Builders of gas lasers and small vacuum systems need to know the absolute pressure in a gas line, from pumped down to atmospheric. We need a vacuum pressure transducer: a compact cylinder that clamps to the line at one end and takes the controller's cable at the other. The line carries air, nitrogen, helium and carbon dioxide in changing mixtures, and the reading must not depend on the mixture. Valves open suddenly, so a straight jet of gas must not strike the sensing element. Pumps shake the line, and people pull on the cable. A workshop must be able to replace the electronics or the plug without disturbing the vacuum seal.

The line end is a KF16 flange to ISO 2861. Its centring ring has a 16 mm bore and needs a recess 17.2 mm across and 2.5 mm deep. The clamp needs 12 mm behind the flange face, over a neck no wider than 20 mm. The cable end is a male five-pole M12 plug, A-coded: 24 V on pin 1, return on 3, output on 4, case on 5, and pin 2 free.

| Target | Value |
|---|---|
| Yearly volume | 1,500 |
| Cost to make | at most 180 euros |
| Range and output | 0 to 1,000 mbar absolute, 0 to 10 V |
| Error, 5 to 45 °C | at most 1% of span |
| Overpressure | 2.5 bar absolute |
| Helium leak, gas side | at most 1 × 10⁻⁹ mbar·l/s |
| Sideways load at the plug's end | 80 N |
| Vibration | no internal resonance below 500 Hz |
| Size, plug included | 45 mm across, 120 mm long |
| Mass | at most 400 g |
| Protection, cable fitted | IP65 |

---

**Which gauge, and where the vacuum stops**

The changing gas mixture settles the principle. A heated-wire gauge reads heat loss, which differs between helium and carbon dioxide, so I need something that feels force. A capacitance gauge would do that, but I expect it to break the cost target. I choose a bought piezoresistive cell: a 15 mm oil-filled capsule in 316L, rated 1 bar absolute with 3 bar overload. Its steel diaphragm faces the gas and the silicon stays in oil.

The leak limit decides how the cell is held. An O-ring would make it replaceable, but rubber lets helium through, and 10⁻⁹ mbar·l/s leaves no room for that. I weld the cell's rim all round to the port body. That one weld holds the vacuum, and everything behind it sits in ordinary air. The price is that a failed cell scraps the welded body.

At full vacuum the air pushes the cell inwards with 0.1 MPa × 177 mm² = 18 N, which a shoulder under the rim takes. At 2.5 bar the net push is outwards, 0.15 × 177 = 27 N, or about 0.6 N per mm of weld.

**Two steel pieces instead of one**

The body could be one long turned piece. The cell's weld would then lie 73 mm down a 28 mm mouth, where I could neither weld nor inspect it comfortably. So I split the body. A short port body carries flange and cell, and the cell is welded and leak-tested in the open. A tubular housing then slides over a 2 mm spigot and is laser welded at a seam 32 mm from the flange face.

That seam comes after the cell, so its heat matters. The port body has a well 34 mm across and 14 mm deep from the seam, which leaves a 3 mm skirt between the seam and the deck that carries the cell. At an estimated 20 J per mm, the 126 mm seam puts in 2.5 kJ. Spread over about 230 g of steel, that is some 20 K. It has to be confirmed on the first welded bodies.

The port body is 316L because it meets the gas. The housing is 304L, low in carbon for the weld, and the cap is plain 304. Aluminium would be lighter for the housing, but it can't be welded to the port body.

**The gas path**

Gas enters the flange, passes a baffle, then a 6 mm bore, and reaches a 14 mm chamber before the diaphragm. The diaphragm's end of the cell stands 1.5 mm off the chamber floor. Two shallow notches in the cell's shoulder open the narrow gap under the weld, so that it pumps out with the rest.

The baffle is a 0.8 mm disc of 316L, 17 mm across. That is wider than the centring ring's 16 mm bore, so it can't fall into the line even if its spot welds fail. Eight 2.4 mm holes on an 11 mm circle give 36 mm², more than the 28 mm² of the bore behind. The closed middle is 8.6 mm across and covers the 6 mm bore, so nothing travelling straight in reaches the diaphragm. Oblique dust still can. A labyrinth would stop more of it, but would be harder to rinse and pump out.

**Fitting the electronics into a 40 mm cylinder**

The conditioner needs about 50 × 23 mm of board, 1,150 mm², with parts on one side. A round board across the axis is the obvious alternative. Even at the 45 mm limit, with 6 mm of wall for the cap's screws and 1 mm of clearance, it is 31 mm across and offers 755 mm². That means two boards and a connector between them. I lay one board lengthwise and keep the body at 40 mm.

The housing needs its thick wall only where the cap's screws go. There the bore is 28 mm for 12 mm of length, which leaves 1.5 mm beside each M3 thread, or 1.1 mm where the mouth flares for the O-ring. The other 48 mm are bored to 37 mm. Kept at 28 mm throughout, the housing would weigh 174 g more and take the product past 400 g.

The board must come out with the cap. A bracket of 6061 aluminium does two jobs. Its 6 mm collar is the plug's lock nut, tight against the cap's inner face, and a shelf running out from it carries the board on two lands. This saves a separate nut and mounting, which serves the cost target. The bracket is 26 mm across and passes the 28 mm seal bore with 1 mm a side. The board's lower corners lie 12.8 mm from the axis, inside the bracket's 13 mm, so along the shelf the bracket touches the bore first. The board's last 10.5 mm stands free and has to be guided in. Shelf and board should have their first resonance near 1,200 Hz, an estimate still to be tested.

**Closing it, and opening it again**

A welded cap would be the tightest, but the workshop must get in. A cap with its own thread over the 5 mm spigot would need about five turns at 1 mm pitch and would wind up the leads. I use a plain spigot and three M3 screws on a 34 mm circle, with cap and housing meeting metal to metal.

An O-ring with 1.5 mm cord sits in a gland 1.2 mm deep, squeezed 20%. The plug, a bought M12 part, screws through the tapped cap and seals on its outer face with a second ring squeezed by the same amount.

The cell's leads have 120 mm free, so they stand more than 40 mm out of the mouth and are plugged into the board outside. One turn of the cap on the way in coils them at the bottom.

**Making 1,500 a year**

That volume is steady work for a lathe and too little for dies or castings, whose seal faces would need turning anyway. Port body, housing, cap and bracket are all turned. The housing starts as hollow bar, since only about a fifth of its solid cylinder remains. The seats for cell and housing are cut in one chucking of the port body. The baffle is laser cut. Port body and baffle are electropolished, and housing and cap passivated. Cell, plug, O-rings and screws are bought.

Order of assembly:
1. Spot weld the baffle to the port body.
2. Seat and weld the cell, and test with helium. Solder its leads and bond them to the deck, so that no pull reaches the pins.
3. Push on the housing and weld the seam.
4. Solder the plug's leads on the loose plug, fit both O-rings, screw the plug into the cap, add bracket and board, and connect the plug's leads to the board.
5. Connect the cell, grease the O-ring, slide the unit in with one turn, and tighten the screws.
6. Calibrate with the case shut.

The last step is what makes the accuracy. Such cells scatter from 70 to 130 mV per bar at 1 mA, so no fixed gain will do. Each unit is measured at 0, 25 and 50 °C, and the board corrects from that table. The free pin 2 becomes the calibration line, so the case needs no trimmer hole.

**Check against the brief**

- Volume: not shown yet. The processes need no dedicated dies, but 1,500 a year is about six each working day, and the hours for welding and for calibrating at three temperatures must be worked out before release.
- Cost: not costed. Parts, labour and calibration have to be added up against the 180 euros before release. Bar turning, the bought cell and plug, and the bracket that doubles as lock nut serve it.
- Range and output: the cell covers the range; the 0 to 10 V output is to be tested at calibration.
- Error: to be tested on calibrated units. I expect zero and span to need resetting once a year.
- Overpressure: met. The cell bears 3 bar, the weld carries 27 N, where even 0.1 mm of depth would bear over 400 N, and the baffle sees about 55 MPa if the full 2.5 bar stands across it, against a yield of about 170 MPa for 316L.
- Leak: to be tested on every body.
- Sideways load: met. The worst place is the port body's 3 mm deck between neck and skirt: 80 N × 92 mm / (π × 10²) is 23.4 N per mm round the neck, which over the 7 mm to the skirt bends it to at most 23.4 × 7/2 × 6/3² = 55 MPa. The ring between recess and neck sees 80 N × 105 mm over 473 mm³, or 18 MPa. The plug's barrel also sees about 18 MPa, the seam 6 MPa, and the worst cap screw 30 N. The steels yield at about 170 MPa or more, the plug's brass above 100 MPa, and an M3 screw at over 1,000 N.
- Vibration: to be tested; estimate 1,200 Hz.
- Size: met, 40 mm across and 108.5 mm long over the plug.
- Mass: met, about 320 g.
- IP65: to be tested.
- Interfaces: met at the flange. The recess is 2.5 mm deep above the baffle, and the 20 mm neck runs to 15 mm behind the flange face, where the clamp needs 12. The plug is open: pins 1, 3, 4 and 5 are as asked, but pin 2 carries the calibration line. The buyer must be asked whether it may; if not, that line needs another way in.
- Repair: met for the plug. The board can be changed on the line too, but a new one has to be calibrated again with its cell, which means taking the transducer off the line. That misses the target: before release, boards must be made interchangeable, with each cell's data kept apart from the board's so that a spare can be loaded with them. Whether the reading then stays within 1% after a swap has to be tested before release too. The model still lacks these interchangeable boards.

Two smaller trade-offs remain. The cap screws' heads reach 39.5 mm across, while the cap's flat ends at 39 mm, so each head overhangs the chamfer by 0.25 mm. And the leads coil out of sight as the cap closes, so the fitter must follow the one-turn rule.

design.py (build123d, millimetres) builds the pieces and their assembly, and ends with product, the parts list, where each made piece names the folder of its shop programs. Its other words: bodies: what moves as one, the first standing still; joins: how the copies of a body hold; after: joints that move first; order: each copy with the way it comes from, and how far; stands: false if it is held, hung or bolted down; mounted: what a wall, door or bench holds; along: threaded on before the wire is fixed; part_of: the larger machine; yearly: how many are made in a year; spec: the ratings, loads, sizes and flows of such a product; harnesses: wires and cables with their ends, holds and runs, cut to length.

FILE: design.py
"""Vacuum pressure transducer: KF16 port, 0 to 1000 mbar absolute, 0 to 10 V on an M12 plug."""
from math import radians, tan

from build123d import *


BODY_D = 40
RIM_CHAMFER = 0.5
EDGE_BREAK = 0.2
SLIP = 0.06  # play of a spigot in its bore
DRILL_ANGLE = 140

# Vacuum flange, ISO 2861 KF16
KF_D, KF_RIM, KF_TAPER = 30, 3, 15
KF_RECESS_D, KF_RECESS_DEEP = 17.2, 2.5  # takes the centring ring
NECK_D, NECK_L = 20, 15
KF_BACK = KF_RIM + (KF_D - NECK_D) / 2 * tan(radians(KF_TAPER))

# Port body
PORT_L = 17
PORT_SPIGOT_L = 2
WELL_D, WELL_DEEP = 34, 14  # a thin skirt keeps the seam's heat from the cell
LIP_D, LIP_H = 17, 1  # weld lip round the cell
INLET_D = 6
PLENUM_D, PLENUM_L = 14, 2  # behind the baffle
CHAMBER_D, CHAMBER_DEEP = 14, 8  # round and before the cell
VENTS, VENT_D, VENT_CIRCLE, VENT_DEEP = 2, 6, 8.8, 0.5  # notches in the cell's ledge open the gap under its weld

# Baffle
BAFFLE_D, BAFFLE_T = 17, 0.8  # wider than the centring ring's 16 bore, so it can't fall into the line
BAFFLE_HOLES, BAFFLE_HOLE_D, BAFFLE_CIRCLE = 8, 2.4, 11

# Sensor cell
CELL_D, CELL_RIM, CELL_SLEEVE_D, CELL_L = 15, 1.5, 13, 6.5
DIAPHRAGM_D, DIAPHRAGM_SUNK, CORRUGATIONS = 11.5, 0.4, (2.2, 3.4, 4.6)
CELL_PIN_D, CELL_PIN_L, CELL_PIN_PITCH, CELL_PIN_Y = 0.5, 3, 2, 4

# Housing
HOUSING_L = 60
MOUTH_D, MOUTH_L = 28, 12  # the thick end that takes the cap's screws
HOUSING_BORE = 37
LEAD_IN, LEAD_IN_L = 0.4, 1  # for the O-ring
SEAM_BREAK = 0.1

# End cap
CAP_T = 3
CAP_SCREWS, CAP_CIRCLE, CAP_TURN = 3, 34, 50
CAP_SPIGOT_L = 5
CORD, GLAND_DEEP, GLAND_W = 1.5, 1.2, 2  # both O-rings, greased and squeezed 20%
GROOVE_D, GROOVE_AT = MOUTH_D - 2 * GLAND_DEEP, 2.5

# Panel plug, IEC 61076-2-101 M12 A-coded male
PLUG_AF, PLUG_FLANGE_D, PLUG_FLANGE_T, PLUG_TURN = 18, 19, 3, 5
PLUG_THREAD, PLUG_PITCH, PLUG_THREAD_TOP = 12, 1, 10
NOSE_D, NOSE_TOP = 10.8, 12.5
TAIL_THREAD, TAIL_PITCH, TAIL_L, TAIL_BORE = 12, 1, 14, 8  # M12 x 1
INSERT_RIM_D, INSERT_BORE, INSERT_TOP, INSERT_TURN = 10.5, 8.4, 13.5, -48
INSERT_D, INSERT_SEAT, INSERT_FLOOR = 9.6, 10, 3.5
KEY_W, KEY_H, KEY_TOP = 1.3, 1.1, 13
PIN_D, PIN_CIRCLE, PIN_TOP, EARTH_LEAD = 1, 5, 11, 1.5
CUP_D, CUP_L, CUP_END = 1.5, 2.5, -18  # solder cups

# Board and its bracket
BOARD_L, BOARD_W, BOARD_T, BOARD_CORNER = 50, 23, 1.6, 1
BOARD_SCREWS, BOARD_HOLE_D = ((3.5, 6.5), (36.5, -6.5)), 2.7
BOARD_GAP, BOARD_DROP = 1, 5.6  # from the collar, and of its underside from the axis
BRACKET_D = 26  # no corner of the board stands outside it to score the seal bore
COLLAR_L, COLLAR_AF, COLLAR_TAPPED = 6, 24, 9  # the plug's lock nut
LAND_L, LAND_H = 6, 1  # the board lies on a land at each screw
CELL_LEADS_L, PLUG_LEADS_L, RELIEF_L = 120, 32, 26

# Screw threads: diameter, pitch, clearance hole, depth tapped, depth drilled
M3 = {"d": 3, "pitch": 0.5, "clear": 3.4, "tapped": 6.5, "drilled": 8.5}
M2_5 = {"d": 2.5, "pitch": 0.45, "tapped": 7.3, "drilled": 8}  # right through

# Stations along the axis, from the flange's face
SEAM_Z = NECK_L + PORT_L
SKIRT_Z = SEAM_Z + PORT_SPIGOT_L
DECK_Z = SEAM_Z - WELL_DEEP
LIP_Z = DECK_Z + LIP_H
MOUTH_Z = SEAM_Z + HOUSING_L
FACE_Z = MOUTH_Z + CAP_T

CAP_HOLES = PolarLocations(CAP_CIRCLE / 2, CAP_SCREWS).locations
VENT_PLACES = PolarLocations(VENT_CIRCLE / 2, VENTS).locations
BOARD_SEAT = Pos(0, COLLAR_L + BOARD_GAP, -BOARD_DROP) * Rot(Z=90)  # on the bracket, whose axis is y
BRACKET_HOLES = [BOARD_SEAT * Pos(x, y) for x, y in BOARD_SCREWS]
NEAR_LAND, FAR_LAND = (hole.position.Y for hole in BRACKET_HOLES)
BRACKET_L = FAR_LAND + LAND_L / 2
PIN_PLACES = [*PolarLocations(PIN_CIRCLE / 2, 4, 45).locations, Pos(0, 0, EARTH_LEAD)]
PIN_NUMBERS = "23415"  # anticlockwise from the key, then the middle
UP, DOWN = (Align.CENTER, Align.CENTER, Align.MIN), (Align.CENTER, Align.CENTER, Align.MAX)


def rim(part, d, z):
    """The circular edge of diameter d at height z."""
    circles = part.edges().filter_by(GeomType.CIRCLE)
    return [e for e in circles if abs(2 * e.radius - d) < 0.001 and abs(e.arc_center.Z - z) < 0.001]


def tapped_hole(thread):
    """A blind tapped hole down from z = 0, ending in the drill's point."""
    r, core = thread["d"] / 2, (thread["d"] - thread["pitch"]) / 2
    tapped, drilled = thread["tapped"], thread["drilled"]
    point = core / tan(radians(DRILL_ANGLE / 2))
    with BuildPart() as hole:
        with BuildSketch(Plane.XZ):
            Polygon((0, 0), (0, -drilled - point), (core, -drilled), (core, -tapped), (r, -tapped), (r, 0), align=None)
        revolve(axis=Axis.Z)
    return hole.part


def make_port_body():
    with BuildPart() as port:
        with BuildSketch(Plane.XZ):  # KF16 flange and neck
            Polygon((0, 0), (KF_D / 2, 0), (KF_D / 2, KF_RIM), (NECK_D / 2, KF_BACK), (NECK_D / 2, NECK_L), (0, NECK_L),
                    align=None)
        revolve(axis=Axis.Z)
        with Locations((0, 0, NECK_L)):
            Cylinder(BODY_D / 2, PORT_L, align=UP)
        with Locations((0, 0, SEAM_Z)):
            Cylinder((HOUSING_BORE - SLIP) / 2, PORT_SPIGOT_L, align=UP)
        with Locations((0, 0, DECK_Z)):
            Cylinder(WELL_D / 2, SKIRT_Z - DECK_Z, align=UP, mode=Mode.SUBTRACT)
            Cylinder(LIP_D / 2, LIP_H, align=UP)
        with Locations((0, 0, LIP_Z)):  # cell seat, chamber and inlet
            CounterBoreHole(CHAMBER_D / 2, CELL_D / 2, CELL_RIM, CHAMBER_DEEP)
            Hole(INLET_D / 2)
        with Locations((0, 0, LIP_Z - CELL_RIM)), Locations(*VENT_PLACES):
            Hole(VENT_D / 2, VENT_DEEP)
        Hole(KF_RECESS_D / 2, KF_RECESS_DEEP + BAFFLE_T)  # the baffle is the recess's floor
        Hole(PLENUM_D / 2, KF_RECESS_DEEP + BAFFLE_T + PLENUM_L)
        chamfer(rim(port, BODY_D, NECK_L) + rim(port, HOUSING_BORE - SLIP, SKIRT_Z), RIM_CHAMFER)
        chamfer(rim(port, KF_D, 0) + rim(port, KF_RECESS_D, 0), EDGE_BREAK)
    return port.part


def make_baffle():
    with BuildPart() as baffle:  # its closed middle shades the inlet
        Cylinder(BAFFLE_D / 2, BAFFLE_T, align=UP)
        with PolarLocations(BAFFLE_CIRCLE / 2, BAFFLE_HOLES):
            Hole(BAFFLE_HOLE_D / 2)
    return baffle.part


def make_sensor_cell():
    with BuildPart() as cell:  # a sealed capsule: oil, filler and die lie between diaphragm and header
        Cylinder((CELL_D - SLIP) / 2, CELL_RIM, align=DOWN)
        chamfer(rim(cell, CELL_D - SLIP, -CELL_RIM), EDGE_BREAK)
        Cylinder(CELL_SLEEVE_D / 2, CELL_L, align=DOWN)
        with Locations((0, 0, DIAPHRAGM_SUNK - CELL_L)):
            Cylinder(DIAPHRAGM_D / 2, DIAPHRAGM_SUNK, align=DOWN, mode=Mode.SUBTRACT)
            for radius in CORRUGATIONS:
                Torus(radius, DIAPHRAGM_SUNK / 2)
        with Locations((0, CELL_PIN_Y)), GridLocations(CELL_PIN_PITCH, 0, 4, 1):
            Cylinder(CELL_PIN_D / 2, CELL_PIN_L, align=UP)
    return cell.part


def make_housing():
    screw_hole = tapped_hole(M3)
    with BuildPart() as housing:
        Cylinder(BODY_D / 2, HOUSING_L, align=UP)
        Hole(MOUTH_D / 2)
        Hole(HOUSING_BORE / 2, HOUSING_L - MOUTH_L)
        with Locations((0, 0, HOUSING_L)):
            Cone(MOUTH_D / 2, MOUTH_D / 2 + LEAD_IN, LEAD_IN_L, align=DOWN, mode=Mode.SUBTRACT)
            with Locations(*CAP_HOLES):
                add(screw_hole, mode=Mode.SUBTRACT)
        chamfer(rim(housing, MOUTH_D, HOUSING_L - MOUTH_L) + rim(housing, HOUSING_BORE, 0), RIM_CHAMFER)
        chamfer(rim(housing, BODY_D, HOUSING_L) + rim(housing, BODY_D, 0), SEAM_BREAK)
    return housing.part


def make_end_cap():
    with BuildPart() as cap:
        Cylinder((MOUTH_D - SLIP) / 2, CAP_SPIGOT_L, align=DOWN)
        with BuildSketch(Plane.XY.offset(-GROOVE_AT)):  # O-ring groove
            Circle(MOUTH_D / 2)
            Circle(GROOVE_D / 2, mode=Mode.SUBTRACT)
        extrude(amount=GLAND_W / 2, both=True, mode=Mode.SUBTRACT)
        Cylinder(BODY_D / 2, CAP_T, align=UP)
        Hole(TAIL_THREAD / 2)
        with Locations(*CAP_HOLES):
            Hole(M3["clear"] / 2)
        chamfer(rim(cap, BODY_D, CAP_T) + rim(cap, MOUTH_D - SLIP, -CAP_SPIGOT_L), RIM_CHAMFER)
        chamfer(rim(cap, BODY_D, 0), SEAM_BREAK)
    return cap.part


def make_bracket():
    seat = Plane.XY.offset(-BOARD_DROP)
    with BuildPart() as bracket:
        with BuildSketch(Plane.ZX):
            Circle(BRACKET_D / 2)
        extrude(amount=BRACKET_L)
        chamfer(bracket.edges().filter_by(GeomType.CIRCLE), RIM_CHAMFER)
        with Locations(Plane.XZ):
            Hole(TAIL_THREAD / 2, COLLAR_TAPPED)
        with BuildSketch(seat):  # leaves a shelf, and a collar with spanner flats
            Rectangle(BRACKET_D, BRACKET_L, align=(Align.CENTER, Align.MIN))
            Rectangle(COLLAR_AF, COLLAR_L, align=(Align.CENTER, Align.MIN), mode=Mode.SUBTRACT)
        extrude(amount=BRACKET_D, mode=Mode.SUBTRACT)
        with BuildSketch(seat):  # air under the board's tracks
            with Locations((0, (NEAR_LAND + FAR_LAND) / 2)):
                Rectangle(BRACKET_D, FAR_LAND - NEAR_LAND - LAND_L)
        extrude(amount=-LAND_H, mode=Mode.SUBTRACT)
        with Locations(*BRACKET_HOLES):
            Hole(M2_5["d"] / 2)
    return bracket.part


def make_board():
    with BuildPart() as board:  # bare: parts and vias are left out
        with BuildSketch():
            RectangleRounded(BOARD_L, BOARD_W, BOARD_CORNER, align=(Align.MIN, Align.CENTER))
            with Locations(*BOARD_SCREWS):
                Circle(BOARD_HOLE_D / 2, mode=Mode.SUBTRACT)
        extrude(amount=BOARD_T)
    return board.part


def make_plug_shell():
    with BuildPart() as shell:
        Cylinder(PLUG_FLANGE_D / 2, PLUG_FLANGE_T, align=UP)
        chamfer(shell.edges().filter_by(GeomType.CIRCLE), EDGE_BREAK)
        with BuildSketch():  # spanner flats
            RegularPolygon(PLUG_AF / 2, 6, major_radius=False)
        extrude(amount=PLUG_FLANGE_T, mode=Mode.INTERSECT)
        Cylinder(PLUG_THREAD / 2, PLUG_THREAD_TOP, align=UP)
        Cylinder(NOSE_D / 2, NOSE_TOP, align=UP)
        with BuildSketch():  # O-ring groove under the flange
            Circle(TAIL_THREAD / 2 + GLAND_W)
            Circle(TAIL_THREAD / 2, mode=Mode.SUBTRACT)
        extrude(amount=GLAND_DEEP, mode=Mode.SUBTRACT)
        Cylinder(TAIL_THREAD / 2, TAIL_L, align=DOWN)
        with Locations((0, 0, NOSE_TOP)):
            CounterBoreHole(TAIL_BORE / 2, INSERT_D / 2, INSERT_SEAT)
        chamfer(rim(shell, PLUG_THREAD, PLUG_THREAD_TOP) + rim(shell, TAIL_THREAD, -TAIL_L), RIM_CHAMFER)
        chamfer(rim(shell, NOSE_D, NOSE_TOP), SEAM_BREAK)
    return shell.part


def make_plug_insert():
    with BuildPart() as insert:
        with Locations((0, 0, NOSE_TOP)):
            Cylinder(TAIL_BORE / 2, NOSE_TOP + TAIL_L, align=DOWN)
            Cylinder(INSERT_D / 2, INSERT_SEAT, align=DOWN)
            Cylinder(INSERT_RIM_D / 2, INSERT_TOP - NOSE_TOP, align=UP)
        with BuildSketch(Plane.XY.offset(INSERT_FLOOR)):
            Circle(INSERT_BORE / 2)
        extrude(amount=INSERT_TOP, mode=Mode.SUBTRACT)
        chamfer(rim(insert, INSERT_BORE, INSERT_TOP), EDGE_BREAK)
        fillet(rim(insert, INSERT_RIM_D, INSERT_TOP), EDGE_BREAK)
        with BuildSketch(Plane.XY.offset(INSERT_FLOOR)):  # coding key
            with Locations((INSERT_BORE / 2, 0)):
                SlotOverall(2 * KEY_H, KEY_W)
            Circle(INSERT_BORE / 2, mode=Mode.INTERSECT)
        extrude(amount=KEY_TOP - INSERT_FLOOR)
        with Locations(*PIN_PLACES):
            Hole(PIN_D / 2)
    return insert.part


def make_plug_pin():
    with BuildPart() as pin:  # the longer middle pin is this one set forward
        with Locations((0, 0, CUP_END)):
            Cylinder(PIN_D / 2, PIN_TOP - CUP_END, align=UP)
            Cylinder(CUP_D / 2, CUP_L, align=UP)
            Hole(PIN_D / 2, CUP_L - PIN_D / 2)
        fillet(rim(pin, PIN_D, PIN_TOP), 0.4 * PIN_D)
    return pin.part


def make_o_ring(bore):
    with BuildPart() as ring:  # drawn as sold, unsqueezed
        Torus((bore + CORD) / 2, CORD / 2)
    return ring.part


def make_socket_screw(d, length, head_d, key):
    with BuildPart() as screw:  # ISO 4762
        Cylinder(head_d / 2, d, align=UP)
        fillet(rim(screw, head_d, d), d / 10)
        Cylinder(d / 2, length, align=DOWN)
        with BuildSketch(Plane.XY.offset(d)):
            RegularPolygon(key / 2, 6, major_radius=False)
        extrude(amount=-0.55 * d, mode=Mode.SUBTRACT)
        with Locations((0, 0, d)):  # the socket's countersunk mouth
            Cone(0.4 * key, 0.6 * key, 0.2 * key, align=DOWN, mode=Mode.SUBTRACT)
    return screw.part


# The transducer lies on its side, with the cap's face at y = 0.
POSE = Location((0, FACE_Z, BODY_D / 2), (90, 0, 0))
ON_CAP = Pos(0, CAP_T + CAP_SPIGOT_L, BODY_D / 2)
ON_BOARD = ON_CAP * BOARD_SEAT
PLUG_END, PORT_END, ABOVE, BELOW = [0, -1, 0], [0, 1, 0], [0, 0, 1], [0, 0, -1]


def at(z, turn=0):
    """A place on the axis, z from the flange's face."""
    return POSE * Pos(0, 0, z) * Rot(Z=turn)


def point(place, x=0, y=0, z=0):
    return list((place * Pos(x, y, z)).position)


if __name__ == "__main__":
    pin = make_plug_pin()
    cap_screw = make_socket_screw(3, length=8, head_d=5.5, key=2.5)
    board_screw = make_socket_screw(2.5, length=6, head_d=4.5, key=2)
    assembly = Compound(children=[
        at(0) * make_port_body(),  # Port body-1
        at(KF_RECESS_DEEP) * make_baffle(),  # Baffle-1
        at(LIP_Z) * make_sensor_cell(),  # Sensor cell-1
        at(SEAM_Z, CAP_TURN) * make_housing(),  # Housing-1
        ON_CAP * make_bracket(),  # Bracket-1
        ON_BOARD * make_board(),  # Board-1
        *[ON_CAP * hole * Pos(Z=BOARD_T) * board_screw for hole in BRACKET_HOLES],  # Board screw
        at(MOUTH_Z, CAP_TURN) * make_end_cap(),  # End cap-1
        at(MOUTH_Z - GROOVE_AT) * make_o_ring(25),  # Cap O-ring-1
        *[at(FACE_Z, CAP_TURN) * hole * cap_screw for hole in CAP_HOLES],  # Cap screw
        at(FACE_Z, PLUG_TURN) * make_plug_shell(),  # Plug shell-1
        at(FACE_Z, INSERT_TURN) * make_plug_insert(),  # Plug insert-1
        *[at(FACE_Z, INSERT_TURN) * place * pin for place in PIN_PLACES],  # Plug pin
        at(FACE_Z + GLAND_DEEP / 2) * make_o_ring(TAIL_THREAD),  # Plug O-ring-1
    ])

PLUG = "circular connector M12 A, 5 pins, male, panel, front mount M12 x 1, 60 V, 4 A"
PLUG_PARTS = ["Plug shell-1", "Plug insert-1", *[f"Plug pin-{n}" for n in range(1, 6)]]
GAS_SIDE = ["Port body-1", "Baffle-1", "Sensor cell-1"]
CELL_WIRES = {"EXC+": "red", "SIG+": "yellow", "SIG-": "green", "EXC-": "black"}  # pins 1 to 4
PLUG_WIRES = [("+24V", "brown"), ("CAL", "white"), ("GND", "blue"), ("OUT", "black"), ("CASE", "grey")]
RELIEF, RELIEF_LOOP = (0, 13, 1.5), [(4, 6, 10), (9, 10, 5)]  # from the deck's middle
CELL_COIL = [point(at(DECK_Z + 4 * n, 90 + 60 * n), WELL_D / 2 - 1.5) for n in range(1, 6)]  # round the bore
PLUG_LOOP = [(8, -2, 7), (11, -1, 13)]  # over the board

product = {
    "name": "Vacuum pressure transducer",
    "yearly": 1500,
    "pieces": {
        "Port body": {"folder": "port_body", "material": "stainless steel 316L", "finish": "stainless steel"},
        "Baffle": {"folder": "baffle", "material": "stainless steel 316L", "finish": "stainless steel"},
        "Housing": {"folder": "housing", "material": "stainless steel 304L", "finish": "stainless steel"},
        "End cap": {"folder": "end_cap", "material": "stainless steel 304", "finish": "stainless steel", "threads": [
            {"male": False, "d": TAIL_THREAD, "pitch": TAIL_PITCH, "from": [0, 0, CAP_T], "to": [0, 0, -CAP_SPIGOT_L]}]},
        "Bracket": {"folder": "bracket", "material": "aluminium 6061-T6", "finish": "aluminium", "threads": [
            {"male": False, "d": TAIL_THREAD, "pitch": TAIL_PITCH, "from": [0, 0, 0], "to": [0, COLLAR_L, 0]}]},
        "Board": {"folder": "board", "material": "FR4", "finish": "green plastic"},
        # Raw bridge of 4.7 kilohm and 0.22% a kelvin; at 1 mA 70 to 130 mV a bar, zero within 20 mV; overload 3 bar
        # Its zero and span are measured at 0, 25 and 50 C in the shut transducer, and the board corrects both from that table
        "Sensor cell": {"bought": "oil-filled piezoresistive pressure sensor capsule 15 mm, weldable, 1 bar absolute, 1 mA",
                        "material": "stainless steel 316L", "finish": "stainless steel", "grams": 6},
        "Plug shell": {"bought": PLUG, "material": "brass, nickel plated", "finish": "nickel", "grams": 15, "threads": [
            {"male": True, "d": TAIL_THREAD, "pitch": TAIL_PITCH, "from": [0, 0, 0], "to": [0, 0, -TAIL_L]},
            {"male": True, "d": PLUG_THREAD, "pitch": PLUG_PITCH, "from": [0, 0, PLUG_FLANGE_T], "to": [0, 0, PLUG_THREAD_TOP]}]},
        "Plug insert": {"bought": PLUG, "material": "PA66-GF30", "finish": "black plastic", "grams": 1.3},
        "Plug pin": {"bought": PLUG, "material": "brass, gold plated", "finish": "gold", "grams": 0.2},
        # Both O-rings and the housing's mouth get a film of silicone grease: the cap draws out with about 25 N
        "Cap O-ring": {"bought": "ORING 25x1.5", "material": "rubber FKM"},
        "Plug O-ring": {"bought": "ORING 12x1.5", "material": "rubber FKM"},
        # All screws and the plug's tail also get medium threadlocker
        "Cap screw": {"bought": "ISO4762 M3x8", "material": "stainless steel 304", "finish": "stainless steel"},
        "Board screw": {"bought": "ISO4762 M2.5x6", "material": "stainless steel 304", "finish": "stainless steel"},
    },
    "bodies": {"transducer": []},
    "joins": [
        ["Baffle-1", "Port body-1", "weld"],  # eight laser spots through the disc into its ledge, vented between them
        ["Sensor cell-1", "Port body-1", "weld"],  # laser, all round and helium tight
        ["Housing-1", "Port body-1", "weld"],  # laser under argon, all round, brushed dry with port and mouth plugged
        ["Plug insert-1", "Plug shell-1", "press"],  # pressed in by the plug's maker; drawn without interference
    ],
    "order": [
        {"put": ["Port body-1"]},
        {"put": ["Baffle-1"], "from": PORT_END, "travel": 10},
        {"put": ["Sensor cell-1"], "from": PLUG_END, "travel": 15},
        {"put": ["Housing-1"], "from": PLUG_END, "travel": 20},
        {"group": "plug", "steps": [
            {"put": PLUG_PARTS},
            {"put": ["Plug O-ring-1"], "from": PORT_END, "travel": 25}]},
        {"group": "cap", "steps": [
            {"put": ["End cap-1"]},
            {"put": ["Cap O-ring-1"], "from": PORT_END, "travel": 10},
            {"put": ["@plug"], "from": PLUG_END, "travel": 25},
            {"put": ["Bracket-1"], "from": PORT_END, "travel": 15},  # tightened on the plug's tail, at whatever angle it stops
            {"put": ["Board-1"], "path": [[0, 0, 0.2], [0, 10, 0], [0, 0, 20]]},
            {"put": ["Board screw-1", "Board screw-2"], "from": ABOVE, "travel": 20}]},
        {"put": ["@cap"], "from": PLUG_END, "travel": 70},
        {"put": ["Cap screw-1", "Cap screw-2", "Cap screw-3"], "from": PLUG_END, "travel": 25},
    ],
    "harnesses": [
        # They stand 40 out of the mouth and are plugged in there; one turn of the cap, just before it seats, coils them
        {"name": "Cell leads", "after": "Sensor cell-1",
         "ends": {"cell": {"on": "Sensor cell-1", "by": "solder", "at": point(at(LIP_Z), 0, CELL_PIN_Y, CELL_PIN_L),
                           "out": PLUG_END, "row": [-1, 0, 0], "pitch": CELL_PIN_PITCH},
                  "board": {"board": "Board-1", "ref": "J2", "out": ABOVE}},
         # A bead of neutral-cure silicone bonds the leads to the deck, so that no pull reaches the cell's pins
         "holds": {"relief": {"by": "glue", "on": "Port body-1", "at": point(at(DECK_Z), *RELIEF), "along": [-1, 0, 0]}},
         "runs": [["cell", RELIEF_L, *[point(at(DECK_Z), *via) for via in RELIEF_LOOP], "relief"],
                  {"via": ["relief", CELL_LEADS_L, *CELL_COIL, "board"], "cover": "twisted"}],
         "wires": [[net, f"cell.{n}", f"board.{n}", f"AWG28 silicone {colour}", 0.001]
                   for n, (net, colour) in enumerate(CELL_WIRES.items(), 1)]},
        {"name": "Plug leads", "after": "Plug shell-1",  # soldered and sleeved on the loose plug; both ends ride on the cap
         "ends": {"board": {"board": "Board-1", "ref": "J1", "out": ABOVE, "after": "Board screw-1"},
                  "plug": {"on": "Plug pin-5", "by": "solder", "at": point(at(FACE_Z + CUP_END)), "out": PORT_END,
                           "pins": {n: point(at(FACE_Z + CUP_END, INSERT_TURN) * place)
                                    for n, place in zip(PIN_NUMBERS, PIN_PLACES)}}},
         "runs": [["plug", PLUG_LEADS_L, *[point(ON_BOARD, *via) for via in PLUG_LOOP], "board"]],
         "wires": [[net, f"board.{n}", f"plug.{n}", f"AWG26 {colour}", 0.02] for n, (net, colour) in enumerate(PLUG_WIRES, 1)]},
    ],
    "stands": False,
    "mounted": ["Port body-1"],  # by the line's KF16 ring and clamp
    "part_of": "machine's vacuum line",
    "spec": {
        "size": [BODY_D, FACE_Z + INSERT_TOP, BODY_D], "grams": 320,
        "mates": [["Port body-1", "KF16 flange", point(at(0)), PORT_END],
                  ["Plug shell-1", "M12x1", point(at(FACE_Z + PLUG_THREAD_TOP)), PLUG_END]],
        "vacuum": GAS_SIDE, "wetted": GAS_SIDE, "meets": ["air", "N2", "He", "CO2"],
        "mbar": 0.01, "bar": 3,  # what it bears; it reads from 1 to 1000 mbar
        "volts": 24, "watts": 0.35,  # 18 to 30 V; it draws 8 mA, and 13 mA with 10 V into the least load, 2 kilohm
        "bake_c": 80, "range_c": [0, 50], "ip": 65,
        "loads": [{"in": "Port body-1", "bar": 3}, {"on": "Plug shell-1", "newtons": 100, "way": BELOW}],
        # A dead end: gas only fills and empties the room before the diaphragm, through the baffle's holes
        "flows": [{"of": "nitrogen", "bar": 3, "in": point(at(1)), "out": point(at(LIP_Z - CHAMBER_DEEP)), "bore": BAFFLE_HOLE_D}],
    },
}
